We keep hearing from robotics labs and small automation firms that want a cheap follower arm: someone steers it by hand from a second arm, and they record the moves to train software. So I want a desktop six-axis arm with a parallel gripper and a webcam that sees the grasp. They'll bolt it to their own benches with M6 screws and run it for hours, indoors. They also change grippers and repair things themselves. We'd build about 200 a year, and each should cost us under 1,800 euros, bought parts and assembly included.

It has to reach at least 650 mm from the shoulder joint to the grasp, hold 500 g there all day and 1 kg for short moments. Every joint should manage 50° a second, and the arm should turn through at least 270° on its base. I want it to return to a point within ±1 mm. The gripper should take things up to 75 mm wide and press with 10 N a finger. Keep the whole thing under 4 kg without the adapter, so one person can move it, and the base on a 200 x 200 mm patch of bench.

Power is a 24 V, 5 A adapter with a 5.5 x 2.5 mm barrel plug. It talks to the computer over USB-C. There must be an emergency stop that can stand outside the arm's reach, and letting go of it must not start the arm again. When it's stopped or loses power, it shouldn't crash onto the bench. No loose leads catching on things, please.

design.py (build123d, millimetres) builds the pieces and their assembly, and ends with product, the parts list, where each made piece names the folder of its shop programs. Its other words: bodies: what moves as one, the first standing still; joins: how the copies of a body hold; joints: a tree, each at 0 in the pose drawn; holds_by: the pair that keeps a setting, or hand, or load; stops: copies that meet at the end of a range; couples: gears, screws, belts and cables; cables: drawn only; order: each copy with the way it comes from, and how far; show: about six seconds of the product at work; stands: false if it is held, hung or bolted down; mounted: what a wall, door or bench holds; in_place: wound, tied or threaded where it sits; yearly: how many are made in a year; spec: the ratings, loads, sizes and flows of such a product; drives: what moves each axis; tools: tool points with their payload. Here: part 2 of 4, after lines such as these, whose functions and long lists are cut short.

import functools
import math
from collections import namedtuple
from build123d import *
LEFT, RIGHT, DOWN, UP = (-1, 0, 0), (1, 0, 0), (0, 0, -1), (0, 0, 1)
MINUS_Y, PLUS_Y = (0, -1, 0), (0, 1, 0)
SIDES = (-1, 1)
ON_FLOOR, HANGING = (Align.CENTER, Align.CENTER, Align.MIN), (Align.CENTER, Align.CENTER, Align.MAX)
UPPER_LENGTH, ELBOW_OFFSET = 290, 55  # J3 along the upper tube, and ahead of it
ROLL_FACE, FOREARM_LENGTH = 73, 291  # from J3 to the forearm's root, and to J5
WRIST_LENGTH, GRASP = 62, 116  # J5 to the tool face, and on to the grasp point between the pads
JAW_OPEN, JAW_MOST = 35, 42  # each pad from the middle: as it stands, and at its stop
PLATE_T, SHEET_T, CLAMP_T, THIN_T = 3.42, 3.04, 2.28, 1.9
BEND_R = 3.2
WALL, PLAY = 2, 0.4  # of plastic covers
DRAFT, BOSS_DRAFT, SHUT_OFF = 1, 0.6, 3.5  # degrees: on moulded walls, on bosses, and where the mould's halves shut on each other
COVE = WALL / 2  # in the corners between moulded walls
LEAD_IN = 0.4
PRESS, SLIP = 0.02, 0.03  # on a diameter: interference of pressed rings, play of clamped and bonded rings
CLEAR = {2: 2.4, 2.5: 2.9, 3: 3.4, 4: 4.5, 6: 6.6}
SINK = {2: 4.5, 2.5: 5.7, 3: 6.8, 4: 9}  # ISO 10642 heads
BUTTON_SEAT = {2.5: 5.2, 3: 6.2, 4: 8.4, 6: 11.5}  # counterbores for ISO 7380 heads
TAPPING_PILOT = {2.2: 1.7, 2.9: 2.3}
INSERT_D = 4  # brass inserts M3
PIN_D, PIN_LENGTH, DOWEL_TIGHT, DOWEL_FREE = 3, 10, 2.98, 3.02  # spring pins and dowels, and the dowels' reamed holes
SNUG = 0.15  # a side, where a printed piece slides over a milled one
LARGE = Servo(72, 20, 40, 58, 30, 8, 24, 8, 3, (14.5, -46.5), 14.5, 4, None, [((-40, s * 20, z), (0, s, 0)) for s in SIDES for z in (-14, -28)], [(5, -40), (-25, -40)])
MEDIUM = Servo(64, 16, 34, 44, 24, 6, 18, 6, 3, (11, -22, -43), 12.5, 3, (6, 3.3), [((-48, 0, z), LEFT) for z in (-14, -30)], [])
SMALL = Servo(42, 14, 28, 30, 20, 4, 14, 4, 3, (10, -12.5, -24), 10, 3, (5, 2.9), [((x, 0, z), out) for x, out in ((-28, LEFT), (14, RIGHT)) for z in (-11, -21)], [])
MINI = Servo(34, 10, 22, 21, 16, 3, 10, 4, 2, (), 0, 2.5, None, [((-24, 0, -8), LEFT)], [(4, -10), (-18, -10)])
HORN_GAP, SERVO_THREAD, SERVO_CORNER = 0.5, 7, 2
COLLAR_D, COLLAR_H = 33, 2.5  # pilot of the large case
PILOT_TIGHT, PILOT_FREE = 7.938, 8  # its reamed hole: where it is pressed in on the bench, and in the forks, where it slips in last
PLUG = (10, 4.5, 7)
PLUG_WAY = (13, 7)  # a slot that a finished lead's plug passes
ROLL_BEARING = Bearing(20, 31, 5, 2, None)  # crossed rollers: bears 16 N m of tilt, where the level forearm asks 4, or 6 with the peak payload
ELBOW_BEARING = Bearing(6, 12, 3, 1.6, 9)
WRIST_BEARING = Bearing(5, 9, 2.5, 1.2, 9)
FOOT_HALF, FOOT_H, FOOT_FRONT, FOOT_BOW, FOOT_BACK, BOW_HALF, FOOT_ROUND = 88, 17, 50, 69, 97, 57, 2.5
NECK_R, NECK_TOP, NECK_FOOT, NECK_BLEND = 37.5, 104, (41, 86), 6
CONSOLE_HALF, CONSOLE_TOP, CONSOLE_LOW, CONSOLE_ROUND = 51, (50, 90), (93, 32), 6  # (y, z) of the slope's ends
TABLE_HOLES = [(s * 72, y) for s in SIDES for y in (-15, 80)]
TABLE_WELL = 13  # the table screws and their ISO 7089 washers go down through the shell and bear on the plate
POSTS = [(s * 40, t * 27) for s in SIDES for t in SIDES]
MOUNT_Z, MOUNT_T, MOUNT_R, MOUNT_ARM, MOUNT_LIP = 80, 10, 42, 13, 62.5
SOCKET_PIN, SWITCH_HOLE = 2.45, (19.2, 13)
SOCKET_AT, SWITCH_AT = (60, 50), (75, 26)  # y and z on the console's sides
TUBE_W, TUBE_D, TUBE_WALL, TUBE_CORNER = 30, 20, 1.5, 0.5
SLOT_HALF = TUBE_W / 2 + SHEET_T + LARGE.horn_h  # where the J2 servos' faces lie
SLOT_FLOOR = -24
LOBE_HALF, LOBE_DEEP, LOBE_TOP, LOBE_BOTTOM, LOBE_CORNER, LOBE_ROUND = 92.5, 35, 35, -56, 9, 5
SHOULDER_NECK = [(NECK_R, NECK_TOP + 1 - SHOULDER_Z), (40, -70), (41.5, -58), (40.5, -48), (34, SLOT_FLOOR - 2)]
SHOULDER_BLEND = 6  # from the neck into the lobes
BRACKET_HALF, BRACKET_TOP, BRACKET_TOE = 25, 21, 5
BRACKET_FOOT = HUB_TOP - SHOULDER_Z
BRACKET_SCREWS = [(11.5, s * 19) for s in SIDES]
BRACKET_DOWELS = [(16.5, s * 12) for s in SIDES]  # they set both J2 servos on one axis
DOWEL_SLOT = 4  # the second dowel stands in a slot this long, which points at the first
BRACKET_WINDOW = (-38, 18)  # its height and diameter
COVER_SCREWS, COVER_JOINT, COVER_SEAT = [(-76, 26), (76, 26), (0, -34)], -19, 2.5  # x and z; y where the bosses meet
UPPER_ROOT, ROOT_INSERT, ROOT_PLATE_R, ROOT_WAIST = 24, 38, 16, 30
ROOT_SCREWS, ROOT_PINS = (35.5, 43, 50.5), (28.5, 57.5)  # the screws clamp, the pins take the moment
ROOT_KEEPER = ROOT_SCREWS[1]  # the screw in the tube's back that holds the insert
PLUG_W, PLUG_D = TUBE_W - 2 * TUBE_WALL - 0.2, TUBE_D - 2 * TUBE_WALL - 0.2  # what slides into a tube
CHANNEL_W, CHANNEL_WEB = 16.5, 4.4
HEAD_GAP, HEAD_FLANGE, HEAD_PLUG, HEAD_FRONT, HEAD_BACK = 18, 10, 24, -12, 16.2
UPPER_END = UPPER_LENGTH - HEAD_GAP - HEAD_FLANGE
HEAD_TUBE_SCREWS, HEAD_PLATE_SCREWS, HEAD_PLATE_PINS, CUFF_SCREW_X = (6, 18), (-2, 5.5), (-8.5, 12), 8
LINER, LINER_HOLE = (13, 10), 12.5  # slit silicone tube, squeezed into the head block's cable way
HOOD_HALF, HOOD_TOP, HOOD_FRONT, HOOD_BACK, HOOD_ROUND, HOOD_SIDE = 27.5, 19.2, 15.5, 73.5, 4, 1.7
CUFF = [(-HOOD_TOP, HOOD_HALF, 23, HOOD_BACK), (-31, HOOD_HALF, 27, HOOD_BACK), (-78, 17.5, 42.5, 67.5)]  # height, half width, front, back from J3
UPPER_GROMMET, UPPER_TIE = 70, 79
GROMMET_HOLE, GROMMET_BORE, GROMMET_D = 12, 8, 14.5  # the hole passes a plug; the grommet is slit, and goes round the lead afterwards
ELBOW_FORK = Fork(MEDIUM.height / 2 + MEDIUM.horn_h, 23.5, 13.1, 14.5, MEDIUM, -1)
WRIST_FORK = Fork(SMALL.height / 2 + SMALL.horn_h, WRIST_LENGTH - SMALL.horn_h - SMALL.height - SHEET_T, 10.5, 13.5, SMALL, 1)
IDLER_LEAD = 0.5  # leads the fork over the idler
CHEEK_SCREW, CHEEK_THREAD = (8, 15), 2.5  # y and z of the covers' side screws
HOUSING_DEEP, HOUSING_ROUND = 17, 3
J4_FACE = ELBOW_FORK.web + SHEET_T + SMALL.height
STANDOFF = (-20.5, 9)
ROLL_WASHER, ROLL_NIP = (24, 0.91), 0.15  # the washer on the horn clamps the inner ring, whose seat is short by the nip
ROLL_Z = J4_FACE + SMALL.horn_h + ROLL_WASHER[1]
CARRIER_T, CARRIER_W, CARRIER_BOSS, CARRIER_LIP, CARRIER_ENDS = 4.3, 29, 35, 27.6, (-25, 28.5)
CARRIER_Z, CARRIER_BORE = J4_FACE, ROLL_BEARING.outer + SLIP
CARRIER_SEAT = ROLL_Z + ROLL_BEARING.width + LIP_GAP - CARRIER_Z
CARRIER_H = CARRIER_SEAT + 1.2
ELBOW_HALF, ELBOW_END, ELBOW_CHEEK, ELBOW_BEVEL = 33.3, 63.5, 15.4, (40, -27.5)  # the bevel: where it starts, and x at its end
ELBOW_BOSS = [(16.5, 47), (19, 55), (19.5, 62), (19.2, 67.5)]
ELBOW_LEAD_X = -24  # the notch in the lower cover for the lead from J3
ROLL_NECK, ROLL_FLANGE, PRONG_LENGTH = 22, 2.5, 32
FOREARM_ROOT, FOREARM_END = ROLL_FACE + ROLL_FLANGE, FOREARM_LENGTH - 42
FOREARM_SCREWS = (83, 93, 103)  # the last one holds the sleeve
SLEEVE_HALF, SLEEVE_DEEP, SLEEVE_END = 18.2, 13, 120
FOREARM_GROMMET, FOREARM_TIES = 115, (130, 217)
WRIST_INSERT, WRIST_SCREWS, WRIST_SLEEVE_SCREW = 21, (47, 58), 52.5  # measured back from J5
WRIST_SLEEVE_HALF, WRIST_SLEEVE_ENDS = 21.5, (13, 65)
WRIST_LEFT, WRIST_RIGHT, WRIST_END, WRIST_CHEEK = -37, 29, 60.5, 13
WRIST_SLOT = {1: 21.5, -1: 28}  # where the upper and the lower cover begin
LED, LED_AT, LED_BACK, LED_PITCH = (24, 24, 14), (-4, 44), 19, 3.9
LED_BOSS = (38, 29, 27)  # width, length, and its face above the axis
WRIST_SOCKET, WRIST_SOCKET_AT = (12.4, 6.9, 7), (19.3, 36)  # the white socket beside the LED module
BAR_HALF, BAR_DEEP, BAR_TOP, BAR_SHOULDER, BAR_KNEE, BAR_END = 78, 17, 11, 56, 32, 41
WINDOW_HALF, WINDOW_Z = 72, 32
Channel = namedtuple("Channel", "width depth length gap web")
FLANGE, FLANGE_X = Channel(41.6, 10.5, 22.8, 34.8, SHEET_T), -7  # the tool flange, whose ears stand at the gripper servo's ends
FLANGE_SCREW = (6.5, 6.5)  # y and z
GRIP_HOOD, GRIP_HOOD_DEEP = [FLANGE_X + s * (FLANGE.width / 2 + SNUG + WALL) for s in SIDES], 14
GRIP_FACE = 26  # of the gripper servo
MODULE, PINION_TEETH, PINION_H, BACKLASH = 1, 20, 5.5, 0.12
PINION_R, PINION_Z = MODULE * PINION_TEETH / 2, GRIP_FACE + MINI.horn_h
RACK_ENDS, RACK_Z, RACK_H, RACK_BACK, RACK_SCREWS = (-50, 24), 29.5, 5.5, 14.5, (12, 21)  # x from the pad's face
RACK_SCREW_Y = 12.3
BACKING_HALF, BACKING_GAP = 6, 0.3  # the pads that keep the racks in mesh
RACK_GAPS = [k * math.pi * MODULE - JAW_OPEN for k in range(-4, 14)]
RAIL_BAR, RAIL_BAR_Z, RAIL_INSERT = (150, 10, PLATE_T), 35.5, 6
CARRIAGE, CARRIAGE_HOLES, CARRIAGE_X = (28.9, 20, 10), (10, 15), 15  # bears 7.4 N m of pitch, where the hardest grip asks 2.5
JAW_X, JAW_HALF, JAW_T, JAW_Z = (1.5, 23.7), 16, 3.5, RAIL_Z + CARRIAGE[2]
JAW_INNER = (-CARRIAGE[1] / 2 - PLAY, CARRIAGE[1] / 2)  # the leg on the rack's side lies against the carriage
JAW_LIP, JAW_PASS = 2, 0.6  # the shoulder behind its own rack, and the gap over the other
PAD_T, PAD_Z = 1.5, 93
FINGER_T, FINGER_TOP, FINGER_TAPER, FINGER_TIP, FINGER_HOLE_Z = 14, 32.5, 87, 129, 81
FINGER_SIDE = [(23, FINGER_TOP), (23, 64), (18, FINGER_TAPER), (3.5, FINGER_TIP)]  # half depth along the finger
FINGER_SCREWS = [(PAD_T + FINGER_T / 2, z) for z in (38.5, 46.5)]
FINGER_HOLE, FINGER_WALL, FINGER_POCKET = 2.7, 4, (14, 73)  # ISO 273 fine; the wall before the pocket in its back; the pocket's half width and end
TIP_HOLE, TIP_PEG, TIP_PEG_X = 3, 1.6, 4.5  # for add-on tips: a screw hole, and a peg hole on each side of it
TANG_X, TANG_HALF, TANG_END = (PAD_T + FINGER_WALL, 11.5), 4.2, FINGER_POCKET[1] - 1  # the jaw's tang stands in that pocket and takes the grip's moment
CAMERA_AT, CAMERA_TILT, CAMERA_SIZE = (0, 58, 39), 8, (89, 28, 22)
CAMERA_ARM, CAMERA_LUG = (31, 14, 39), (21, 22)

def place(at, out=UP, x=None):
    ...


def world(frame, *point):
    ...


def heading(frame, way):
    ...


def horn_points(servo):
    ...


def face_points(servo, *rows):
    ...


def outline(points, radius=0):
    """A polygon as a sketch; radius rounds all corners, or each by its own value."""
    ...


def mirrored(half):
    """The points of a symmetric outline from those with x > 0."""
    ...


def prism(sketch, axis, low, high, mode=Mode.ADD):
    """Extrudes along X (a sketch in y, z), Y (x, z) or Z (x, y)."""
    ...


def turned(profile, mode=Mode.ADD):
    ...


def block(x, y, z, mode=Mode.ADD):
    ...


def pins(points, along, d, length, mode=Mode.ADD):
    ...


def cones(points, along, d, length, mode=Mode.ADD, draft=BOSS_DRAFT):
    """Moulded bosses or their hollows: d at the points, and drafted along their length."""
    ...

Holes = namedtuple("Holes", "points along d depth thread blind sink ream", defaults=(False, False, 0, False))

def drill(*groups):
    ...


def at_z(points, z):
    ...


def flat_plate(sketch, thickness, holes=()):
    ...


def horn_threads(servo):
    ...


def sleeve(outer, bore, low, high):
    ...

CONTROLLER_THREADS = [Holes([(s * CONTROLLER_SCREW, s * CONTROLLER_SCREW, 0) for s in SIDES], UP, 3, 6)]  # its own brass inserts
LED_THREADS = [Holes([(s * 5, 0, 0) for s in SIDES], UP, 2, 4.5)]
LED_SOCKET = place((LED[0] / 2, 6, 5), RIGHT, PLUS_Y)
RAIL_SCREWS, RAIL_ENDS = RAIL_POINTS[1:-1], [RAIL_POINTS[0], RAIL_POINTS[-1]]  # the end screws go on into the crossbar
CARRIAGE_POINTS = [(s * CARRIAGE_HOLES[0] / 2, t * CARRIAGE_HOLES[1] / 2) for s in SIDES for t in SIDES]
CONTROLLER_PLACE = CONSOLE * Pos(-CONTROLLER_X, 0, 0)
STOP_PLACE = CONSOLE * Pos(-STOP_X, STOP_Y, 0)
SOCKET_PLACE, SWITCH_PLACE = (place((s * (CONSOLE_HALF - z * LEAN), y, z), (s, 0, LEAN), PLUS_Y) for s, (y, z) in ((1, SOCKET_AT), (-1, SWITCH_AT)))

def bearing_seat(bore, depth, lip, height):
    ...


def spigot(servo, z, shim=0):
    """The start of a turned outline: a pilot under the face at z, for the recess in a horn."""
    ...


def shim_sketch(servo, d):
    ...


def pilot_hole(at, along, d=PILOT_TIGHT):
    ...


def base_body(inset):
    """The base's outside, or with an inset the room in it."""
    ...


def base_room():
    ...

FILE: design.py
def base_openings():
    with BuildPart() as openings:
        pins(at_z(POSTS, MOUNT_Z), UP, BUTTON_SEAT[4], NECK_TOP - MOUNT_Z)
        cones(at_z(TABLE_HOLES, PLATE_T), UP, TABLE_WELL, FOOT_H)
    return openings.part


def switch_window(reach):
    (y, z), (wide, high) = SWITCH_AT, SWITCH_HOLE
    with BuildPart() as window:
        block((-reach, 2 * WALL - CONSOLE_HALF), (y - wide / 2, y + wide / 2), (z - high / 2, z + high / 2))
    return window.part


def panel_holes(frame, points, d):
    return Holes([world(frame, x, y, 0.1) for x, y, _ in points], heading(frame, DOWN), d, WALL + 0.6)


CONSOLE_HOLES = [
    panel_holes(CONTROLLER_PLACE, CONTROLLER_THREADS[0].points, CLEAR[3]),
    panel_holes(CONTROLLER_PLACE, [(0, 0, 0)], 12),
    panel_holes(STOP_PLACE, [(0, 0, 0)], 12.2),
    panel_holes(SOCKET_PLACE, [(0, 0, 0)], 12.2),
]


def make_base_shell():
    voids = [base_room(), base_openings(), switch_window(FOOT_HALF)]
    with BuildPart() as shell:
        add(base_body(0))
        for void in voids:
            add(void, mode=Mode.SUBTRACT)
        drill(*CONSOLE_HOLES)
    return shell.part


# ---------------------------------------------------------------- shoulder

J2_SERVOS = [place((s * SLOT_HALF, 0, 0), (-s, 0, 0), UP) for s in SIDES]
J2_SCREWS = face_points(LARGE, 0, 1)
BRACKETS = [Rot(0, 0, 180), Rot(0, 0, 0)]
BRACKET_HOLES = [
    Holes([(SLOT_HALF, y, z) for z, y in J2_SCREWS], LEFT, CLEAR[4], SHEET_T),
    Holes(at_z(BRACKET_SCREWS, BRACKET_FOOT), UP, CLEAR[4], SHEET_T),
]
BRACKET_DOWEL_HOLE = Holes(at_z(BRACKET_DOWELS[:1], BRACKET_FOOT), UP, DOWEL_FREE, SHEET_T, ream=True)


def dowel_slot_sketch():
    with BuildSketch() as slot:
        with Locations(BRACKET_DOWELS[1]):
            SlotOverall(DOWEL_SLOT, DOWEL_FREE, rotation=90)
    return slot.sketch


def bracket_leg_sketch(low):
    """The upright of a shoulder bracket in y and z, down to low."""
    with BuildSketch() as leg:
        add(outline(mirrored([(BRACKET_HALF, low), (BRACKET_HALF, BRACKET_TOP)]), (0, 8, 8, 0)))
        Circle(COLLAR_D / 2 + 0.15, mode=Mode.SUBTRACT)
        with Locations((0, BRACKET_WINDOW[0])):
            Circle(BRACKET_WINDOW[1] / 2, mode=Mode.SUBTRACT)
    return leg.sketch


def make_shoulder_bracket():
    inner, floor = SLOT_HALF - SHEET_T, BRACKET_FOOT + SHEET_T
    section = [(BRACKET_TOE, BRACKET_FOOT), (SLOT_HALF, BRACKET_FOOT), (SLOT_HALF, BRACKET_TOP), (inner, BRACKET_TOP), (inner, floor), (BRACKET_TOE, floor)]
    with BuildPart() as bracket:
        prism(outline(section, (0, BEND_R + SHEET_T, 0, 0, BEND_R, 0)), "Y", -BRACKET_HALF, BRACKET_HALF)
        prism(bracket_leg_sketch(BRACKET_FOOT - 1), "X", 0, SLOT_HALF + 1, Mode.INTERSECT)
        drill(*BRACKET_HOLES, BRACKET_DOWEL_HOLE)
        prism(dowel_slot_sketch(), "Z", BRACKET_FOOT, floor, Mode.SUBTRACT)
    return bracket.part


@functools.cache
def shoulder_half(inset, side):
    """The outside of the shoulder's back (1) or front (-1) half, or with an inset the room in it."""
    half, slot, top = LOBE_HALF - inset, SLOT_HALF + PLAY + inset, LOBE_TOP - inset
    neck = [(r - inset, z - inset / 2) for r, z in SHOULDER_NECK]
    gap = mirrored([(slot, SLOT_FLOOR - inset), (slot, top + PLAY), (slot + 12, top + PLAY), (slot + 12, top + 5)])
    with BuildPart() as body:
        extrude(Plane.XZ * outline(mirrored([(half, LOBE_BOTTOM + inset), (half, top)]), LOBE_CORNER - inset), amount=LOBE_DEEP - inset, dir=PLUS_Y, taper=DRAFT)
        fillet(body.edges().group_by(Axis.Y)[-1], LOBE_ROUND - inset)
        with BuildSketch(Plane.XZ):
            with BuildLine():
                Spline(*neck)
                Polyline(neck[-1], (0, neck[-1][1]), (0, neck[0][1]), neck[0])
            make_face()
        revolve(axis=Axis.Z, revolution_arc=180)
        fillet(body.edges(Select.LAST).filter_by(GeomType.BSPLINE).filter_by(lambda e: e.center().Y > 1 and abs(e.center().X) < 45), SHOULDER_BLEND + inset)
        extrude(Plane.XZ * outline(gap, (1.5 + inset, 7 - inset, 1, 1, 1, 1, 7 - inset, 1.5 + inset)), amount=50, dir=PLUS_Y, taper=-DRAFT, mode=Mode.SUBTRACT)
        if inset:  # where the slot's walls meet the face
            fillet(body.edges(Select.LAST).filter_by(lambda e: e.center().Y > LOBE_DEEP - inset - 0.1 and abs(e.center().X) < slot + 1), COVE)
    return body.part if side > 0 else mirror(body.part, Plane.XZ, mode=Mode.PRIVATE)


J2_COVER_POINTS = [(s * (SLOT_HALF - z), LARGE.width / 2, x) for s in SIDES for x, z in LARGE.side_holes[:1]]
COVER_JOINTS = [(x, COVER_JOINT, z) for x, z in COVER_SCREWS]
COVER_BOSS, COVER_REACH = 9, LOBE_DEEP + 10
J2_LEAD = (-16, 30.5)  # the notch by which the bus leaves the slot's floor


def shoulder_skin(side):
    half = shoulder_half(0, side)
    with BuildPart() as skin:
        add(half)
        if side > 0:
            cones(COVER_JOINTS, PLUS_Y, COVER_BOSS, 1 - COVER_JOINT)
    return skin.part


def notch(x, z, deep):
    """Steel that keeps a wall open, as deep as that along y. It has these sizes at its end, and widens toward the parting."""
    over = 2 * abs(deep) * math.tan(math.radians(SHUT_OFF))
    with BuildSketch(Plane.XZ) as mouth:
        with Locations((sum(x) / 2, sum(z) / 2)):
            Rectangle(abs(x[1] - x[0]) + over, z[1] - z[0] + over)
    extrude(mouth.sketch, amount=abs(deep), dir=(0, math.copysign(1, deep), 0), taper=SHUT_OFF)


def shoulder_room(side):
    half, low = shoulder_half(WALL, side), SLOT_FLOOR - WALL - 1.5
    with BuildPart() as room:
        add(half)
        for s in SIDES:  # for the servos and their brackets
            notch((s * (SLOT_HALF - 1), s * (SLOT_HALF + 6)), (low, LARGE.nose + PLAY), side * (LARGE.width / 2 + PLAY))
            notch((s * (SLOT_HALF - SHEET_T - PLAY), s * (SLOT_HALF + 1)), (low, SLOT_FLOOR + 2), side * (BRACKET_HALF + PLAY))
        if side > 0:
            notch((2 - SLOT_HALF, J2_LEAD[0]), (low, SLOT_FLOOR + 1), J2_LEAD[1])
            cones(COVER_JOINTS, PLUS_Y, COVER_BOSS, COVER_REACH - COVER_JOINT, Mode.SUBTRACT)
            cones(J2_COVER_POINTS, PLUS_Y, COVER_BOSS, COVER_REACH, Mode.SUBTRACT)
        else:
            cones(COVER_JOINTS, MINUS_Y, 5.8, COVER_REACH, Mode.SUBTRACT)
            cones(COVER_JOINTS, MINUS_Y, TAPPING_PILOT[2.9], LOBE_DEEP - WALL + COVER_JOINT, draft=-BOSS_DRAFT)
    return room.part


def shoulder_openings():
    with BuildPart() as openings:
        for x, y, z in COVER_JOINTS + J2_COVER_POINTS:
            pins([(x, y, z)], PLUS_Y, CLEAR[3], COVER_SEAT)
            cones([(x, y + COVER_SEAT, z)], PLUS_Y, BUTTON_SEAT[3], COVER_REACH - y - COVER_SEAT)
    return openings.part


def shoulder_cover(side):
    skin, voids = shoulder_skin(side), [shoulder_room(side), *([shoulder_openings()] if side > 0 else [])]
    with BuildPart() as cover:
        add(skin)
        for void in voids:
            add(void, mode=Mode.SUBTRACT)
    return cover.part


def make_shoulder_front_cover():
    return shoulder_cover(-1)


def make_shoulder_back_cover():
    return shoulder_cover(1)


# ---------------------------------------------------------------- upper arm

J3_SERVO = place((MEDIUM.height / 2, 0, 0), RIGHT, MINUS_Y)
HEAD_BLOCK = Pos(0, 0, UPPER_END)


def side_plates(half, thickness, x):
    """A flat plate on each side of something 2 x half wide; the plates' own x points along x."""
    return [place((-half - thickness, 0, 0), RIGHT, x), place((half, 0, 0), RIGHT, x)]


def root_plate_sketch():
    end, half = UPPER_ROOT + ROOT_INSERT, TUBE_D / 2
    with BuildSketch() as plate:
        with BuildLine():
            ThreePointArc((0, ROOT_PLATE_R), (-ROOT_PLATE_R, 0), (0, -ROOT_PLATE_R))
            Polyline((0, -ROOT_PLATE_R), (8, -ROOT_PLATE_R), (ROOT_WAIST, -half), (end, -half), (end, half), (ROOT_WAIST, half), (8, ROOT_PLATE_R), (0, ROOT_PLATE_R))
        make_face()
        fillet(plate.vertices().filter_by(lambda v: v.X > 1), 4)
    return plate.sketch


ROOT_PLATE_HOLES = [
    Holes(at_z(horn_points(LARGE) + [(x, 0) for x in ROOT_SCREWS], 0), UP, CLEAR[3], SHEET_T),
    Holes([(x, 0, 0) for x in ROOT_PINS], UP, PIN_D, SHEET_T),
    pilot_hole((0, 0, 0), UP),
]


def make_root_plate():
    return flat_plate(root_plate_sketch(), SHEET_T, ROOT_PLATE_HOLES)


def cross_holes(heights, half, d, depth, **kind):
    return [Holes([(s * half, 0, z) for z in heights], (-s, 0, 0), d, depth, **kind) for s in SIDES]


def tube_sections():
    return [mirrored([(TUBE_W / 2 - t, t - TUBE_D / 2), (TUBE_W / 2 - t, TUBE_D / 2 - t)]) for t in (0, TUBE_WALL)]


def link_tube(low, high, holes):
    outside, inside = tube_sections()
    with BuildPart() as tube:
        prism(outline(outside, TUBE_CORNER), "Z", low, high)
        prism(outline(inside, TUBE_CORNER), "Z", low, high, Mode.SUBTRACT)
        drill(*holes)
    return tube.part


def grommet_hole(z):
    return Holes([(-TUBE_W / 2, 0, z)], RIGHT, GROMMET_HOLE, TUBE_WALL)


UPPER_TUBE_HOLES = [
    *cross_holes([*ROOT_SCREWS, *(UPPER_END - z for z in HEAD_TUBE_SCREWS)], TUBE_W / 2, CLEAR[3], TUBE_WALL),
    *cross_holes(ROOT_PINS, TUBE_W / 2, PIN_D, TUBE_WALL),
    Holes([(0, TUBE_D / 2, ROOT_KEEPER)], MINUS_Y, CLEAR[3], TUBE_WALL),
    grommet_hole(UPPER_GROMMET),
]


def make_upper_tube():
    return link_tube(UPPER_ROOT, UPPER_END, UPPER_TUBE_HOLES)


def plug_sketch():
    return outline(mirrored([(PLUG_W / 2, -PLUG_D / 2), (PLUG_W / 2, PLUG_D / 2)]), 1)


def channel_sketch(sizes):
    return outline(mirrored([(sizes.width / 2, 0), (sizes.width / 2, sizes.length)]), 1)


def channel(sizes, holes):
    """A milled U along z, open toward +y."""
    with BuildPart() as part:
        prism(channel_sketch(sizes), "Y", -sizes.depth / 2, sizes.depth / 2)
        chamfer(part.faces().filter_by(Axis.Y).edges(), LEAD_IN)
        block((-sizes.gap / 2, sizes.gap / 2), (sizes.web - sizes.depth / 2, sizes.depth), (0, sizes.length), Mode.SUBTRACT)
        drill(*holes)
    return part.part


def tube_insert(length):  # carries the threads in a tube's end and lets the bus pass
    return Channel(PLUG_W, PLUG_D, length, CHANNEL_W, CHANNEL_WEB)


PRONG_T = (PLUG_W - CHANNEL_W) / 2
ROOT_INSERT_HOLES = [
    *cross_holes([z - UPPER_ROOT for z in ROOT_SCREWS], PLUG_W / 2, 3, PRONG_T, thread=True),
    *cross_holes([z - UPPER_ROOT for z in ROOT_PINS], PLUG_W / 2, PIN_D, PRONG_T),
    Holes([(0, -PLUG_D / 2, ROOT_KEEPER - UPPER_ROOT)], PLUS_Y, 3, CHANNEL_WEB, thread=True),
]


def make_root_insert():
    return channel(tube_insert(ROOT_INSERT), ROOT_INSERT_HOLES)


def head_flange_sketch():
    return outline(mirrored([(MEDIUM.height / 2, HEAD_FRONT), (MEDIUM.height / 2, HEAD_BACK)]), 1.5)


HEAD_WAY = Holes([(0, 0, -HEAD_PLUG)], UP, LINER_HOLE, HEAD_PLUG + HEAD_FLANGE)
HEAD_BLOCK_HOLES = [
    *cross_holes([-z for z in HEAD_TUBE_SCREWS], PLUG_W / 2, 3, (PLUG_W - LINER_HOLE) / 2 + 0.5, thread=True),
    *[Holes([(s * MEDIUM.height / 2, y, HEAD_FLANGE / 2) for y in HEAD_PLATE_SCREWS], (-s, 0, 0), 3, 7, thread=True, blind=True) for s in SIDES],
    *[Holes([(s * MEDIUM.height / 2, y, HEAD_FLANGE / 2) for y in HEAD_PLATE_PINS], (-s, 0, 0), PIN_D, PIN_LENGTH - 1, blind=True) for s in SIDES],
    Holes([(s * CUFF_SCREW_X, HEAD_BACK, HEAD_FLANGE / 2) for s in SIDES], MINUS_Y, 3, 6.5, thread=True, blind=True),
]


def make_head_block():
    with BuildPart() as head:
        prism(plug_sketch(), "Z", -HEAD_PLUG, 0)
        chamfer(head.edges().group_by(Axis.Z)[0], LEAD_IN)
        prism(head_flange_sketch(), "Z", 0, HEAD_FLANGE)
        drill(HEAD_WAY, *HEAD_BLOCK_HOLES)
    return head.part


HEAD_SCREW_Z = -HEAD_GAP - HEAD_FLANGE / 2
HEAD_SERVO_POINTS = [(-x, z) for x, z in face_points(MEDIUM, 1, 2)]  # back from J3, and up; the last one holds the cap too
HEAD_BLOCK_POINTS, HEAD_PIN_POINTS = ([(ELBOW_OFFSET + y, HEAD_SCREW_Z) for y in row] for row in (HEAD_PLATE_SCREWS, HEAD_PLATE_PINS))
HEAD_PLATE_HOLES = [Holes(at_z(HEAD_PIN_POINTS, 0), UP, PIN_D, THIN_T)]


def head_plate_sketch():
    half, tail, back, low = MEDIUM.width / 2, MEDIUM.length - MEDIUM.nose, ELBOW_OFFSET + HEAD_BACK - 0.7, -HEAD_GAP - HEAD_FLANGE
    with BuildSketch() as plate:
        add(outline([(10, half), (tail, half), (tail, -4), (back, -HEAD_GAP), (back, low), (43, low), (28, -half), (10, -half)], (1, 2, 4, 2, 2, 3, 6, 1)))
        Circle(MEDIUM.horn_d / 2 + 1, mode=Mode.SUBTRACT)
        with Locations(HEAD_SERVO_POINTS + HEAD_BLOCK_POINTS):
            Circle(CLEAR[3] / 2, mode=Mode.SUBTRACT)
    return plate.sketch


def make_head_plate():
    return flat_plate(head_plate_sketch(), THIN_T, HEAD_PLATE_HOLES)


HEAD_PLATE_FACE = MEDIUM.height / 2 + THIN_T
CAP_SEAT = HOOD_HALF - 1.7
HEAD_LEAD = (61, -6)  # where the lead to the elbow leaves the cap


def make_head_cap():
    side = [(HOOD_FRONT, HOOD_TOP), (HOOD_BACK, HOOD_TOP), (HOOD_BACK, -HOOD_TOP), (CUFF[0][2], -HOOD_TOP), (HOOD_FRONT, -10)]
    room = [(0, HOOD_TOP - 1.8), (HOOD_BACK - WALL, HOOD_TOP - 1.8), (HOOD_BACK - WALL, -HOOD_TOP - 1), (0, -HOOD_TOP - 1)]
    with BuildPart() as inside:
        prism(outline(room, (0, 5, 0, 0)), "X", HOOD_SIDE - HOOD_HALF, HOOD_HALF - HOOD_SIDE)
        fillet(inside.faces().filter_by(Axis.X).edges().filter_by(lambda e: e.center().Z > -HOOD_TOP and e.center().Y > 1), 1.8)
    with BuildPart() as cap:
        prism(outline(side, (0, 7, 0, 0, 0)), "X", -HOOD_HALF, HOOD_HALF)
        fillet(cap.faces().filter_by(Axis.X).edges().filter_by(lambda e: e.center().Z > 1 - HOOD_TOP and e.center().Y > CUFF[0][2]), HOOD_ROUND)
        add(inside.part, mode=Mode.SUBTRACT)
        y, z = HEAD_SERVO_POINTS[-1]
        for s in SIDES:
            block((s * HEAD_PLATE_FACE, s * (HOOD_HALF - 1.5)), (y - 4.5, y + 4.5), (z - 4.5, HOOD_TOP - 1.5))
            pins([(s * HEAD_PLATE_FACE, y, z)], (s, 0, 0), CLEAR[3], 5, Mode.SUBTRACT)
            pins([(s * CAP_SEAT, y, z)], (s, 0, 0), BUTTON_SEAT[3], 3, Mode.SUBTRACT)
        with BuildSketch(Plane.YZ.offset(-HOOD_HALF)):
            with Locations(HEAD_LEAD):
                SlotOverall(14, 8, rotation=90)
        extrude(amount=3, mode=Mode.SUBTRACT)
    return cap.part


def cuff_body(side, end):
    with BuildPart() as body:
        for z, half, front, back in CUFF:
            with BuildSketch(Plane.XY.offset(z)):
                with Locations((0, (front + back) / 2)):
                    RectangleRounded(2 * (half - side), back - front - 2 * end, (HOOD_ROUND if z > CUFF[-1][0] else 2.8) - end)
        loft(ruled=True)
    return body.part


def make_head_cuff():
    with BuildPart() as cuff:
        add(cuff_body(0, 0))
        add(cuff_body(HOOD_SIDE, WALL), mode=Mode.SUBTRACT)
        points = [(s * CUFF_SCREW_X, ELBOW_OFFSET + HEAD_BACK, HEAD_SCREW_Z) for s in SIDES]
        pins(points, PLUS_Y, 7, 1)
        pins(points, PLUS_Y, CLEAR[3], 4, Mode.SUBTRACT)
    return cuff.part


# ---------------------------------------------------------------- forks and idlers of elbow and wrist


def idler_profile(servo, bearing):
    """From the servo's back outward: a disc like the horn, with the seat of its bearing."""
    r, seat, top, floor = servo.horn_d / 2, (bearing.outer + SLIP) / 2, servo.horn_h, HORN_GAP + bearing.width
    return [(seat - 1, top), (seat - 1, floor), (seat, floor), (seat, HORN_GAP + 0.3), (seat + 0.3, HORN_GAP), (r - 0.3, HORN_GAP), (r, HORN_GAP + 0.3), (r, top - IDLER_LEAD), (r - IDLER_LEAD, top)]


def idler_holes(servo):
    return [holes._replace(thread=True) for holes in horn_threads(servo)]


def idler(servo, bearing):
    with BuildPart() as disc:
        turned(idler_profile(servo, bearing))
        drill(*idler_holes(servo))
    return disc.part


def make_elbow_idler():
    return idler(MEDIUM, ELBOW_BEARING)


def make_wrist_idler():
    return idler(SMALL, WRIST_BEARING)


def fork_leg_sketch(fork, end):
    """A leg in y and z, from its ear to end."""
    knee = fork.web - BEND_R
    with BuildSketch() as leg:
        with BuildLine():
            ThreePointArc((-fork.ear, 0), (0, -fork.ear), (fork.ear, 0))
            Polyline((fork.ear, 0), (fork.half, knee), (fork.half, end), (-fork.half, end), (-fork.half, knee), (-fork.ear, 0))
        make_face()
    return leg.sketch


def web_points(fork):
    return [(fork.roll * x, y) for x, y in face_points(SMALL, 0, 1)]


def fork_holes(fork):
    outer = fork.gap + SHEET_T
    holes = [Holes([(s * outer, y, z) for z, y in horn_points(fork.horn)], (-s, 0, 0), CLEAR[3], SHEET_T, sink=SINK[3] if fork is ELBOW_FORK else 0) for s in SIDES]
    holes += [Holes([(s * outer, t * CHEEK_SCREW[0], CHEEK_SCREW[1]) for t in SIDES], (-s, 0, 0), CHEEK_THREAD, SHEET_T, thread=True) for s in cheek_sides(fork)]
    holes += [Holes([(-outer, 0, 0)], RIGHT, 6, SHEET_T), pilot_hole((outer, 0, 0), LEFT, PILOT_FREE)]
    holes += [Holes([(0, 0, fork.web)], UP, SMALL.boss[0] + 0.1, SHEET_T)]
    if fork is ELBOW_FORK:
        return [*holes, Holes(at_z([*web_points(fork), STANDOFF], fork.web), UP, CLEAR[3], SHEET_T, sink=SINK[3])]
    return [*holes, Holes(at_z(web_points(fork), fork.web), UP, CLEAR[3], SHEET_T)]


def cheek_sides(fork):
    return SIDES if fork is ELBOW_FORK else (1,)


def bent_fork(fork):
    outer, back = fork.gap + SHEET_T, fork.web + SHEET_T
    with BuildPart() as part:
        prism(outline(mirrored([(outer, -fork.ear - 1), (outer, back)]), (0, BEND_R + SHEET_T, BEND_R + SHEET_T, 0)), "Y", -20, 20)
        prism(outline(mirrored([(fork.gap, -fork.ear - 2), (fork.gap, fork.web)]), (0, BEND_R, BEND_R, 0)), "Y", -20, 20, Mode.SUBTRACT)
        prism(fork_leg_sketch(fork, back + 1), "X", -outer - 1, outer + 1, Mode.INTERSECT)
        drill(*fork_holes(fork))
    return part.part


def make_elbow_fork():
    return bent_fork(ELBOW_FORK)


def make_wrist_fork():
    return bent_fork(WRIST_FORK)


def cheek_bosses(fork, side, faces):
    """In a cover half: a boss from each leg out to the face beside it, for a sunk screw."""
    for s, face in zip(cheek_sides(fork), faces):
        at, leg = (side * CHEEK_SCREW[0], CHEEK_SCREW[1]), fork.gap + SHEET_T
        pins([(s * leg, *at)], (s, 0, 0), 7.5, face - leg - 1)
        drill(Holes([(s * face, *at)], (-s, 0, 0), CLEAR[CHEEK_THREAD], face - leg, sink=SINK[CHEEK_THREAD]))


# ---------------------------------------------------------------- elbow

J4_SERVO = place((0, 0, J4_FACE), UP, LEFT)
CARRIER_POINTS = [(-x, y) for x, y in face_points(SMALL, 2)]
CARRIER_HOLES = [Holes(at_z([*CARRIER_POINTS, STANDOFF], CARRIER_T), DOWN, CLEAR[3], CARRIER_T, sink=SINK[3])]


def carrier_sketch():
    with BuildSketch() as plate:
        with Locations((sum(CARRIER_ENDS) / 2, 0)):
            RectangleRounded(CARRIER_ENDS[1] - CARRIER_ENDS[0], CARRIER_W, 3)
        Circle(CARRIER_BOSS / 2)
        fillet(plate.vertices().filter_by(lambda v: abs(v.X) < CARRIER_BOSS / 3 and abs(v.Y) > 1), 6)
    return plate.sketch


def make_roll_carrier():
    with BuildPart() as carrier:
        prism(carrier_sketch(), "Z", 0, CARRIER_T)
        Cylinder(CARRIER_BOSS / 2, CARRIER_H, align=ON_FLOOR)
        bearing_seat(CARRIER_BORE, CARRIER_SEAT, CARRIER_LIP, CARRIER_H)
        drill(*CARRIER_HOLES)
    return carrier.part


ROLL_SPACER = (ROLL_BEARING.outer - 0.1, CARRIER_LIP, ROLL_Z - J4_FACE)  # outside, bore, length


def make_roll_spacer():  # the outer ring's shoulder, opposite the carrier's lip; its length is matched to the horn's height
    return sleeve(*ROLL_SPACER[:2], 0, ROLL_SPACER[2])


def make_roll_washer():
    return flat_plate(shim_sketch(SMALL, ROLL_WASHER[0]), ROLL_WASHER[1])


@functools.cache
def housing_body(cheek, front, inset):
    """A forked housing: its side view, round about the axis and widening to the full depth, cut to a front outline."""
    r, deep, end = cheek - inset, HOUSING_DEEP - inset, max(z for x, z in front)
    with BuildPart() as body:
        with BuildSketch(Plane.YZ):
            with BuildLine():
                ThreePointArc((-r, 0), (0, -r), (r, 0))
                Polyline((r, 0), (deep, 26), (deep, end + 1), (-deep, end + 1), (-deep, 26), (-r, 0))
            make_face()
        extrude(amount=50, both=True)
        with BuildSketch(Plane.XZ) as face:
            add(outline(front))
            if inset:
                offset(amount=-inset, kind=Kind.INTERSECTION)
            fillet(face.vertices().filter_by(lambda v: v.Y > 0), HOUSING_ROUND + 1 - inset)
        extrude(amount=50, both=True, mode=Mode.INTERSECT)
        if not inset:
            fillet(body.faces().filter_by(lambda f: abs(f.normal_at().Y) < 0.01 and f.center().Z > 0).edges().filter_by(lambda e: not (e.geom_type == GeomType.LINE and abs(e.tangent_at().Y) > 0.99)), HOUSING_ROUND)
    return body.part


ELBOW_FRONT = ((ELBOW_HALF, -25), (ELBOW_HALF, ELBOW_END), (ELBOW_BEVEL[1], ELBOW_END), (-ELBOW_HALF, ELBOW_BEVEL[0]), (-ELBOW_HALF, -25))


def elbow_cover(side):
    with BuildPart() as cover:
        add(housing_body(ELBOW_CHEEK, ELBOW_FRONT, 0))
        turned([(0, ELBOW_BOSS[0][1]), *ELBOW_BOSS, (0, ELBOW_BOSS[-1][1])])
        add(housing_body(ELBOW_CHEEK, ELBOW_FRONT, WALL), mode=Mode.SUBTRACT)
        pins([(0, 0, J4_FACE - PLAY)], UP, CARRIER_BOSS + 2 * PLAY, 15, Mode.SUBTRACT)
        block((-ELBOW_FORK.gap, ELBOW_FORK.gap), (-25, 25), (-25, ELBOW_FORK.web), Mode.SUBTRACT)
        block((-50, 50), (0, -side * 25), (-25, 80), Mode.SUBTRACT)
        cheek_bosses(ELBOW_FORK, side, (ELBOW_HALF, ELBOW_HALF))
        pins(at_z(CARRIER_POINTS, ELBOW_END), DOWN, 4.5, 3, Mode.SUBTRACT)  # to reach the carrier's screws
        pins([(-ELBOW_HALF - 1, 0, J4_FACE + SMALL.sockets[2][0][2])], RIGHT, 8, 8, Mode.SUBTRACT)
        if side < 0:
            with BuildSketch(Plane.XZ.offset(HOUSING_DEEP)):  # open toward the fork, so that the cover goes on over the lead
                with Locations((ELBOW_LEAD_X, ELBOW_FORK.web)):
                    SlotCenterToCenter(2 * (J4_FACE + SMALL.sockets[3][0][2] - ELBOW_FORK.web), 6, rotation=90)
            extrude(amount=-2 * WALL, mode=Mode.SUBTRACT)
    return cover.part


def make_elbow_upper_cover():
    return elbow_cover(1)


def make_elbow_lower_cover():
    return elbow_cover(-1)


# ---------------------------------------------------------------- forearm

ROLL_HUB_Z, ROLL_SEAT, ROLL_SEAT_END = ROLL_Z + ROLL_NIP, ROLL_BEARING.bore - SLIP, ROLL_Z + ROLL_BEARING.width

PRONG_END = FOREARM_ROOT + PRONG_LENGTH
ROLL_HUB_TURNED = [*spigot(SMALL, ROLL_HUB_Z, ROLL_WASHER[1]), (ROLL_SEAT / 2 - 0.3, ROLL_HUB_Z), (ROLL_SEAT / 2, ROLL_HUB_Z + 0.3), (ROLL_SEAT / 2, ROLL_SEAT_END), (ROLL_NECK / 2, ROLL_SEAT_END), (ROLL_NECK / 2, ROLL_FACE)]
ROLL_HUB_HOLES = [Holes(at_z(horn_points(SMALL), ROLL_HUB_Z), UP, CLEAR[3], FOREARM_ROOT - ROLL_HUB_Z), *cross_holes(FOREARM_SCREWS, PLUG_W / 2, 3, PRONG_T, thread=True)]


def roll_flange_sketch():
    return outline(mirrored([(TUBE_W / 2, -ROLL_NECK / 2 - 0.2), (TUBE_W / 2, ROLL_NECK / 2 + 0.2)]), 2)


def make_roll_hub():
    with BuildPart() as hub:
        prism(plug_sketch(), "Z", FOREARM_ROOT, PRONG_END)
        chamfer(hub.edges().group_by(Axis.Z)[-1], LEAD_IN)
        block((-CHANNEL_W / 2, CHANNEL_W / 2), (-PLUG_D, PLUG_D), (FOREARM_ROOT, PRONG_END), Mode.SUBTRACT)
        prism(roll_flange_sketch(), "Z", ROLL_FACE, FOREARM_ROOT)
        turned([*ROLL_HUB_TURNED, (0, ROLL_FACE)])
        drill(*ROLL_HUB_HOLES)
    return hub.part


FOREARM_TUBE_HOLES = [
    *cross_holes([*FOREARM_SCREWS, *(FOREARM_LENGTH - z for z in WRIST_SCREWS)], TUBE_W / 2, CLEAR[3], TUBE_WALL),
    Holes([(0, -TUBE_D / 2, FOREARM_LENGTH - WRIST_SLEEVE_SCREW)], PLUS_Y, CLEAR[3], TUBE_WALL),
    grommet_hole(FOREARM_GROMMET),
]


def make_forearm_tube():
    return link_tube(FOREARM_ROOT, FOREARM_END, FOREARM_TUBE_HOLES)


SLEEVE_SEAT = TUBE_W / 2 + 1.5


def make_forearm_sleeve():
    with BuildPart() as part:
        block((-SLEEVE_HALF, SLEEVE_HALF), (-SLEEVE_DEEP, SLEEVE_DEEP), (ROLL_FACE - 1.5, SLEEVE_END))
        fillet(part.edges(), 1.4)
        block((-TUBE_W / 2 - 0.15, TUBE_W / 2 + 0.15), (-TUBE_D / 2 - 0.2, TUBE_D / 2 + 0.2), (0, SLEEVE_END), Mode.SUBTRACT)
        block((-TUBE_W / 2 - 0.15, TUBE_W / 2 + 0.15), (-ROLL_NECK / 2 - PLAY, ROLL_NECK / 2 + PLAY), (0, FOREARM_ROOT + 0.2), Mode.SUBTRACT)
        with Locations((0, 0, ROLL_FACE - 1.5)):  # scoop round the neck
            Cone(SLEEVE_DEEP + 3, ROLL_NECK / 2, 4, align=ON_FLOOR, mode=Mode.SUBTRACT)
        with BuildSketch(Plane.YZ.offset(-SLEEVE_HALF)):  # notch for the grommet
            with Locations((0, SLEEVE_END)):
                SlotCenterToCenter(2 * (SLEEVE_END - FOREARM_GROMMET), GROMMET_D + PLAY, rotation=90)
        extrude(amount=5, mode=Mode.SUBTRACT)
        drill(*cross_holes(FOREARM_SCREWS[:2], SLEEVE_HALF, BUTTON_SEAT[3], 5), *cross_holes(FOREARM_SCREWS[2:], SLEEVE_HALF, CLEAR[3], 5))
        drill(*cross_holes(FOREARM_SCREWS[2:], SLEEVE_HALF, BUTTON_SEAT[3], SLEEVE_HALF - SLEEVE_SEAT))
    return part.part


J5_SERVO = place((SMALL.height / 2, 0, 0), RIGHT, UP)
WRIST_INSERT_Z = FOREARM_END - WRIST_INSERT
WRIST_INSERT_HOLES = [
    *cross_holes([FOREARM_LENGTH - z - WRIST_INSERT_Z for z in WRIST_SCREWS], PLUG_W / 2, 3, PRONG_T, thread=True),
    Holes([(0, -PLUG_D / 2, FOREARM_LENGTH - WRIST_SLEEVE_SCREW - WRIST_INSERT_Z)], PLUS_Y, 3, CHANNEL_WEB, thread=True),
]


def make_wrist_insert():
    return channel(tube_insert(WRIST_INSERT), WRIST_INSERT_HOLES)


WRIST_SERVO_POINTS = [(-x, y) for x, y in face_points(SMALL, 1, 2)]  # back from J5, and across


def wrist_plate_sketch():
    half, end = SMALL.width / 2, WRIST_SCREWS[-1] + 4
    with BuildSketch() as plate:
        add(outline([(7, -half), (30, -half), (44, -TUBE_D / 2), (end, -TUBE_D / 2), (end, TUBE_D / 2), (44, TUBE_D / 2), (30, half), (7, half)], (1, 6, 6, 2, 2, 6, 6, 1)))
        Circle(SMALL.horn_d / 2 + 0.8, mode=Mode.SUBTRACT)
        with Locations(WRIST_SERVO_POINTS + [(x, 0) for x in WRIST_SCREWS]):
            Circle(CLEAR[3] / 2, mode=Mode.SUBTRACT)
    return plate.sketch


def make_wrist_plate():
    return flat_plate(wrist_plate_sketch(), THIN_T)


WRIST_SLEEVE_SEAT = HOUSING_DEEP - 1.8


def make_wrist_sleeve():
    near, far = WRIST_SLEEVE_ENDS
    half, deep, gap = WRIST_SLEEVE_HALF, HOUSING_DEEP, WRIST_FORK.gap - PLAY
    with BuildPart() as part:
        block((-half, half), (-deep, deep), (-far, -near))
        fillet(part.edges().filter_by(lambda e: e.center().Z < -near - 1), 2)
        block((-WRIST_FORK.gap, WRIST_FORK.gap), (2.4 - deep, deep - 2.4), (2.5 - far, 0), Mode.SUBTRACT)
        block((-TUBE_W / 2 - 0.2, TUBE_W / 2 + 0.2), (-TUBE_D / 2 - 0.2, TUBE_D / 2 + 0.2), (-far, 0), Mode.SUBTRACT)
        prism(outline([(1, 0), (1, -16.5), (-deep - 1, -33), (-deep - 1, 0)]), "X", -half, half, Mode.SUBTRACT)  # room for the wrist, folded under
        for s in SIDES:
            block((s * gap, s * half), (0, deep), (-16.5, 0), Mode.SUBTRACT)
        with BuildSketch(Plane.XZ.offset(deep)):  # way out for the wrist's lead
            with Locations((-6, -33)):
                SlotOverall(20, 13, rotation=90)
        extrude(amount=-3, mode=Mode.SUBTRACT)
        screw = (0, -TUBE_D / 2, -WRIST_SLEEVE_SCREW)
        pins([screw], MINUS_Y, 10, 6)
        pins([screw], MINUS_Y, CLEAR[3], 8, Mode.SUBTRACT)
        pins([(0, -WRIST_SLEEVE_SEAT, screw[2])], MINUS_Y, BUTTON_SEAT[3], 3, Mode.SUBTRACT)
        drill(*cross_holes([-z for z in (24, 36, 48)], half, 5, 3))  # vents
    return part.part


# ---------------------------------------------------------------- wrist

J6_FACE = WRIST_LENGTH - SMALL.horn_h
J6_SERVO = place((0, 0, J6_FACE), UP, RIGHT)
LED_PLACE = place((LED_AT[0], LED_BACK, LED_AT[1]), PLUS_Y, RIGHT)
WRIST_SOCKET_PLACE = place((WRIST_SOCKET_AT[0], HOUSING_DEEP, WRIST_SOCKET_AT[1]), PLUS_Y, UP)
LED_SCREWS = [(LED_AT[0] + x, HOUSING_DEEP - WALL, LED_AT[1]) for x, y, z in LED_THREADS[0].points]
WRIST_FRONT = ((WRIST_RIGHT, -25), (WRIST_RIGHT, 34), (17.5, WRIST_END), (WRIST_LEFT + 3, WRIST_END), (WRIST_LEFT, WRIST_END - 3), (WRIST_LEFT, -25))


def wrist_cover(side):
    with BuildPart() as boss:
        with BuildSketch(Plane.XZ.offset(1 - HOUSING_DEEP)):
            with Locations(LED_AT):
                RectangleRounded(*LED_BOSS[:2], 4)
        extrude(amount=HOUSING_DEEP - 1 - LED_BOSS[2])
        chamfer(boss.edges().group_by(Axis.Y)[-1], 2.5)
    with BuildPart() as cover:
        add(housing_body(WRIST_CHEEK, WRIST_FRONT, 0))
        add(housing_body(WRIST_CHEEK, WRIST_FRONT, WALL), mode=Mode.SUBTRACT)
        block((-WRIST_FORK.gap, WRIST_FORK.gap), (-25, 25), (-25, WRIST_SLOT[side]), Mode.SUBTRACT)
        block((-50, 50), (0, -side * 25), (-25, 80), Mode.SUBTRACT)
        cheek_bosses(WRIST_FORK, side, (WRIST_RIGHT,))
        screw = (SMALL.rows[2], side * SMALL.row_y)
        pins(at_z([screw], J6_FACE), UP, 9, 1)
        drill(Holes(at_z([screw], WRIST_END), DOWN, CLEAR[3], 3, sink=SINK[3]))
        pins([(0, 0, J6_FACE)], UP, SMALL.horn_d + 1, 5, Mode.SUBTRACT)
        with BuildSketch(Plane.YZ.offset(WRIST_LEFT)):  # way in for the lead from the forearm
            with Locations((0, 17)):
                SlotOverall(22, 8, rotation=90)
        extrude(amount=3, mode=Mode.SUBTRACT)
        if side > 0:
            add(boss.part)
            with BuildSketch(LED_PLACE):
                RectangleRounded(LED[0] + PLAY, LED[1] + PLAY, 3)
                with Locations((LED[0] / 2, LED_SOCKET.position.Y)):
                    Rectangle(20, PLUG[0] + 1)
            extrude(amount=LED[2], mode=Mode.SUBTRACT)
            drill(Holes(LED_SCREWS, PLUS_Y, CLEAR[2], 5, sink=SINK[2]))
            with BuildSketch(WRIST_SOCKET_PLACE):
                Rectangle(WRIST_SOCKET[0] + 0.2, WRIST_SOCKET[1] + 0.2)
            extrude(amount=-WRIST_SOCKET[2], mode=Mode.SUBTRACT)
        (x, _, z), _ = SMALL.sockets[0]  # a notch by which the gripper's lead leaves, and its plug is reached
        block((WRIST_LEFT, x + 0.5), (-HOUSING_DEEP, PLUG_WAY[0] / 2), (J6_FACE + z - 4.5, J6_FACE + z + 4.5), Mode.SUBTRACT)
    return cover.part


def make_wrist_upper_cover():
    return wrist_cover(1)


def make_wrist_lower_cover():
    return wrist_cover(-1)


# ---------------------------------------------------------------- gripper

GRIP_SERVO = place((0, 0, GRIP_FACE), UP, RIGHT)
GRIP_SERVO_POINTS = [(x, GRIP_FACE + z) for x, z in MINI.side_holes]
GRIP_SERVO_SEAT = BAR_DEEP - 1.5
JAW_STOP = JAW_MOST + RACK_ENDS[1]
CAMERA = Pos(*CAMERA_AT) * Rot(-CAMERA_TILT, 0, 0)
GRIP_LEAD = (-68, 23.5)  # where the gripper's lead enters


FLANGE_PLACE = place((FLANGE_X, FLANGE.length / 2, FLANGE.depth / 2), MINUS_Y, RIGHT)
FLANGE_POINTS = [(s * FLANGE_SCREW[0], FLANGE_SCREW[1]) for s in SIDES]
FLANGE_HOLES = [
    Holes([(x - FLANGE_X, -FLANGE.depth / 2, FLANGE.length / 2 + y) for x, y in horn_points(SMALL)], PLUS_Y, CLEAR[3], FLANGE.web),
    pilot_hole((-FLANGE_X, -FLANGE.depth / 2, FLANGE.length / 2), PLUS_Y),
    *[Holes([(s * FLANGE.width / 2, z - FLANGE.depth / 2, FLANGE.length / 2 + y) for y, z in FLANGE_POINTS], (-s, 0, 0), 3, (FLANGE.width - FLANGE.gap) / 2, thread=True) for s in SIDES],
]


def make_tool_flange():  # stays on the J6 horn; the whole gripper slides over it and is held by four screws from outside
    return channel(FLANGE, FLANGE_HOLES)


def make_crossbar():
    front = mirrored([(BAR_HALF, BAR_END), (BAR_HALF, BAR_KNEE), (BAR_SHOULDER, BAR_TOP)])
    room = mirrored([(JAW_STOP, BAR_END), (JAW_STOP, BAR_TOP + 13), (BAR_SHOULDER - 1, BAR_TOP + WALL)])
    with BuildPart() as hood:
        block(GRIP_HOOD, (-GRIP_HOOD_DEEP, GRIP_HOOD_DEEP), (0, BAR_TOP + 1))
        fillet(hood.edges().filter_by(lambda e: e.center().Z < BAR_TOP), 2.5)
    with BuildPart() as bar:
        prism(outline(front, 3), "Y", -BAR_DEEP, BAR_DEEP)
        fillet(bar.faces().filter_by(Axis.Y).edges(), 2.2)
        add(hood.part)
        prism(outline(room), "Y", WALL - BAR_DEEP, BAR_DEEP - WALL, Mode.SUBTRACT)
        side = FLANGE.length / 2 + SNUG
        block((GRIP_HOOD[0] + WALL, GRIP_HOOD[1] - WALL), (-side, side), (0, FLANGE.depth), Mode.SUBTRACT)
        block((FLANGE_X - FLANGE.gap / 2, FLANGE_X + FLANGE.gap / 2), (-side, side), (0, BAR_TOP + 3), Mode.SUBTRACT)
        drill(*[Holes([(x, y, z) for y, z in FLANGE_POINTS], (-s, 0, 0), CLEAR[3], WALL) for s, x in zip(SIDES, GRIP_HOOD)])
        block((-WINDOW_HALF, WINDOW_HALF), (-BAR_DEEP, BAR_DEEP), (RAIL_BAR_Z, BAR_END), Mode.SUBTRACT)
        block((-JAW_STOP, JAW_STOP), (-BAR_DEEP, BAR_DEEP), (WINDOW_Z, BAR_END), Mode.SUBTRACT)
        for s in SIDES:
            block((-WINDOW_HALF, WINDOW_HALF), (s * (BAR_DEEP - 4), s * BAR_DEEP), (WINDOW_Z, BAR_END), Mode.SUBTRACT)
        block((-RAIL_BAR[0] / 2 - 0.2, RAIL_BAR[0] / 2 + 0.2), (-RAIL_BAR[1] / 2 - PLAY, RAIL_BAR[1] / 2 + PLAY), (RAIL_BAR_Z, BAR_END), Mode.SUBTRACT)
        pins(at_z(RAIL_ENDS, RAIL_BAR_Z), DOWN, INSERT_D, RAIL_INSERT + 1, Mode.SUBTRACT)
        for s in SIDES:  # a buttress and a pad behind each rack, where it meshes
            block((-BACKING_HALF, BACKING_HALF), (s * (PINION_R + MODULE + PLAY), s * (BAR_DEEP - 1)), (BAR_TOP + 1, PINION_Z))
            block((-BACKING_HALF, BACKING_HALF), (s * (RACK_BACK + BACKING_GAP), s * (BAR_DEEP - 1)), (PINION_Z, WINDOW_Z))
        pads = [(x, -MINI.width / 2, z) for x, z in GRIP_SERVO_POINTS]
        pins(pads, MINUS_Y, 8.5, BAR_DEEP - MINI.width / 2 - 1)
        pins(pads, MINUS_Y, CLEAR[2.5], 8, Mode.SUBTRACT)
        pins([(x, -GRIP_SERVO_SEAT, z) for x, z in GRIP_SERVO_POINTS], MINUS_Y, BUTTON_SEAT[2.5], 3, Mode.SUBTRACT)
        lugs = [(s * CAMERA_LUG[0], BAR_DEEP - 1, CAMERA_LUG[1]) for s in SIDES]
        pins(lugs, MINUS_Y, 6, 4.6)
        pins([(x, BAR_DEEP, z) for x, y, z in lugs], MINUS_Y, TAPPING_PILOT[2.2], 5.6, Mode.SUBTRACT)
        with BuildSketch(place((GRIP_LEAD[0] - 4, 0, GRIP_LEAD[1] - 2.8), (1, 0, 0.45), PLUS_Y)):
            SlotOverall(*PLUG_WAY)
        extrude(amount=12, mode=Mode.SUBTRACT)
    return bar.part


RAIL_BAR_HOLES = [Holes(at_z(RAIL_SCREWS, RAIL_BAR[2]), DOWN, 3, RAIL_BAR[2], thread=True), Holes(at_z(RAIL_ENDS, RAIL_BAR[2]), DOWN, CLEAR[3], RAIL_BAR[2])]


def rail_bar_sketch():
    with BuildSketch() as bar:
        RectangleRounded(*RAIL_BAR[:2], 1)
    return bar.sketch


def make_rail_bar():
    return flat_plate(rail_bar_sketch(), PLATE_T, RAIL_BAR_HOLES)


PINION_HOLES = [Holes(at_z(horn_points(MINI), PINION_H), DOWN, CLEAR[2], PINION_H, sink=SINK[2])]


def make_pinion():
    pressure = math.radians(20)
    base, tip, root = PINION_R * math.cos(pressure), PINION_R + MODULE, PINION_R - 1.25 * MODULE
    involute = lambda r: math.tan(math.acos(base / r)) - math.acos(base / r)
    half = lambda r: (math.pi * MODULE / 2 - BACKLASH) / (2 * PINION_R) + involute(PINION_R) - involute(max(r, base))
    point = lambda r, s: (r * math.cos(half(r)), s * r * math.sin(half(r)))
    with BuildSketch() as tooth:
        with BuildLine():
            for s in SIDES:
                Line(point(root - 0.2, s), point(base, s))
                Spline([point(base + (tip - base) * k / 4, s) for k in range(5)])
            ThreePointArc(point(tip, -1), (tip, 0), point(tip, 1))
            Line(point(root - 0.2, -1), point(root - 0.2, 1))
        make_face()
    with BuildPart() as pinion:
        with BuildSketch():
            Circle(root)
            with PolarLocations(0, PINION_TEETH):
                add(tooth.sketch)
        extrude(amount=PINION_H)
        turned([*spigot(MINI, 0), (0, 0)])
        drill(*PINION_HOLES)
    return pinion.part


RACK_HOLES = [Holes([(x, RACK_SCREW_Y, 0) for x in RACK_SCREWS], UP, CLEAR[2], RACK_H)]


def make_rack():
    slope, half = math.tan(math.radians(20)), (math.pi * MODULE / 2 + BACKLASH) / 2
    gap = outline(mirrored([(half + MODULE * slope, -MODULE), (half - 1.25 * MODULE * slope, 1.25 * MODULE)]))
    with BuildPart() as rack:
        with BuildSketch():
            add(outline([(RACK_ENDS[0], PINION_R - MODULE), (RACK_ENDS[1], PINION_R - MODULE), (RACK_ENDS[1], RACK_BACK), (RACK_ENDS[0], RACK_BACK)]))
            with Locations([(x, PINION_R) for x in RACK_GAPS]):
                add(gap, mode=Mode.SUBTRACT)
        extrude(amount=RACK_H)
        drill(*RACK_HOLES)
    return rack.part


JAW_TOP, JAW_END = RACK_Z + RACK_H, JAW_Z + JAW_T
JAW_POINTS = [(CARRIAGE_X + x, y) for x, y in CARRIAGE_POINTS]
JAW_HOLES = [
    Holes(at_z(JAW_POINTS, JAW_END), DOWN, CLEAR[3], JAW_T),
    Holes([(x, RACK_SCREW_Y, JAW_TOP) for x in RACK_SCREWS], UP, 2, 6, thread=True, blind=True),
    *[Holes([(x, s * JAW_HALF, z) for x, z in FINGER_SCREWS], (0, -s, 0), 2.5, JAW_HALF - abs(inner), thread=True) for s, inner in zip(SIDES, JAW_INNER)],
]


def jaw_sketch():
    return outline([(x, s * JAW_HALF) for x, s in zip((*JAW_X, *JAW_X[::-1]), (-1, -1, 1, 1))])


def tang_sketch():
    return outline([(x, s * TANG_HALF) for x, s in zip((*TANG_X, *TANG_X[::-1]), (-1, -1, 1, 1))])


def make_jaw():
    with BuildPart() as jaw:
        prism(jaw_sketch(), "Z", JAW_TOP - JAW_LIP, JAW_END)
        block(JAW_X, (-JAW_HALF, RACK_BACK), (0, JAW_TOP), Mode.SUBTRACT)
        block(JAW_X, (-JAW_HALF, 0), (0, JAW_TOP + JAW_PASS), Mode.SUBTRACT)
        block(JAW_X, JAW_INNER, (0, JAW_Z), Mode.SUBTRACT)
        prism(tang_sketch(), "Z", JAW_END, TANG_END)
        chamfer(jaw.edges().group_by(Axis.Z)[-1], LEAD_IN)
        drill(*JAW_HOLES)
    return jaw.part


FINGER_SEAT = FINGER_SIDE[0][0] - 1.7


def make_finger():
    back, legs, mid = PAD_T + FINGER_T, JAW_HALF + SNUG, FINGER_SCREWS[0][0]
    with BuildPart() as finger:
        prism(outline(mirrored(FINGER_SIDE), (2, 20, 20, 2.5, 2.5, 20, 20, 2)), "X", PAD_T, back)
        prism(outline([(back, FINGER_TAPER), (PAD_T + 2.2, FINGER_TIP), (back + 1, FINGER_TIP), (back + 1, FINGER_TAPER)]), "Y", -25, 25, Mode.SUBTRACT)
        prism(outline(mirrored([(legs + 2 * LEAD_IN, FINGER_TOP), (legs, FINGER_TOP + 1.5), (legs, JAW_END)])), "X", 0, back, Mode.SUBTRACT)
        prism(outline(mirrored([(FINGER_POCKET[0], JAW_END - 1), FINGER_POCKET]), (0, 4, 4, 0)), "X", TANG_X[0], back, Mode.SUBTRACT)
        for s in SIDES:
            drill(Holes([(x, s * FINGER_SIDE[0][0], z) for x, z in FINGER_SCREWS], (0, -s, 0), FINGER_HOLE, 10))
            pins([(x, s * FINGER_SEAT, z) for x, z in FINGER_SCREWS], (0, s, 0), BUTTON_SEAT[2.5], 2, Mode.SUBTRACT)
            pins([(mid + t * TIP_PEG_X, s * (FINGER_SIDE[2][0] - 1), FINGER_HOLE_Z) for t in SIDES], (0, s, 0), TIP_PEG, 5, Mode.SUBTRACT)
        pins([(mid, -25, FINGER_HOLE_Z)], PLUS_Y, TIP_HOLE, 50, Mode.SUBTRACT)
        block((0, PAD_T + 0.4), (-25, 25), (FINGER_HOLE_Z - 0.4, FINGER_HOLE_Z + 0.4), Mode.SUBTRACT)  # the line that those tips reach to
    return finger.part


def pad_sketch():
    (wide, start), (narrow, end) = FINGER_SIDE[2:]
    half = lambda z: wide + (narrow - wide) * (z - start) / (end - start) - 0.5
    return outline(mirrored([(half(PAD_Z), PAD_Z), (half(end - 1), end - 1)]), 2)


def make_pad():
    return flat_plate(pad_sketch(), PAD_T)
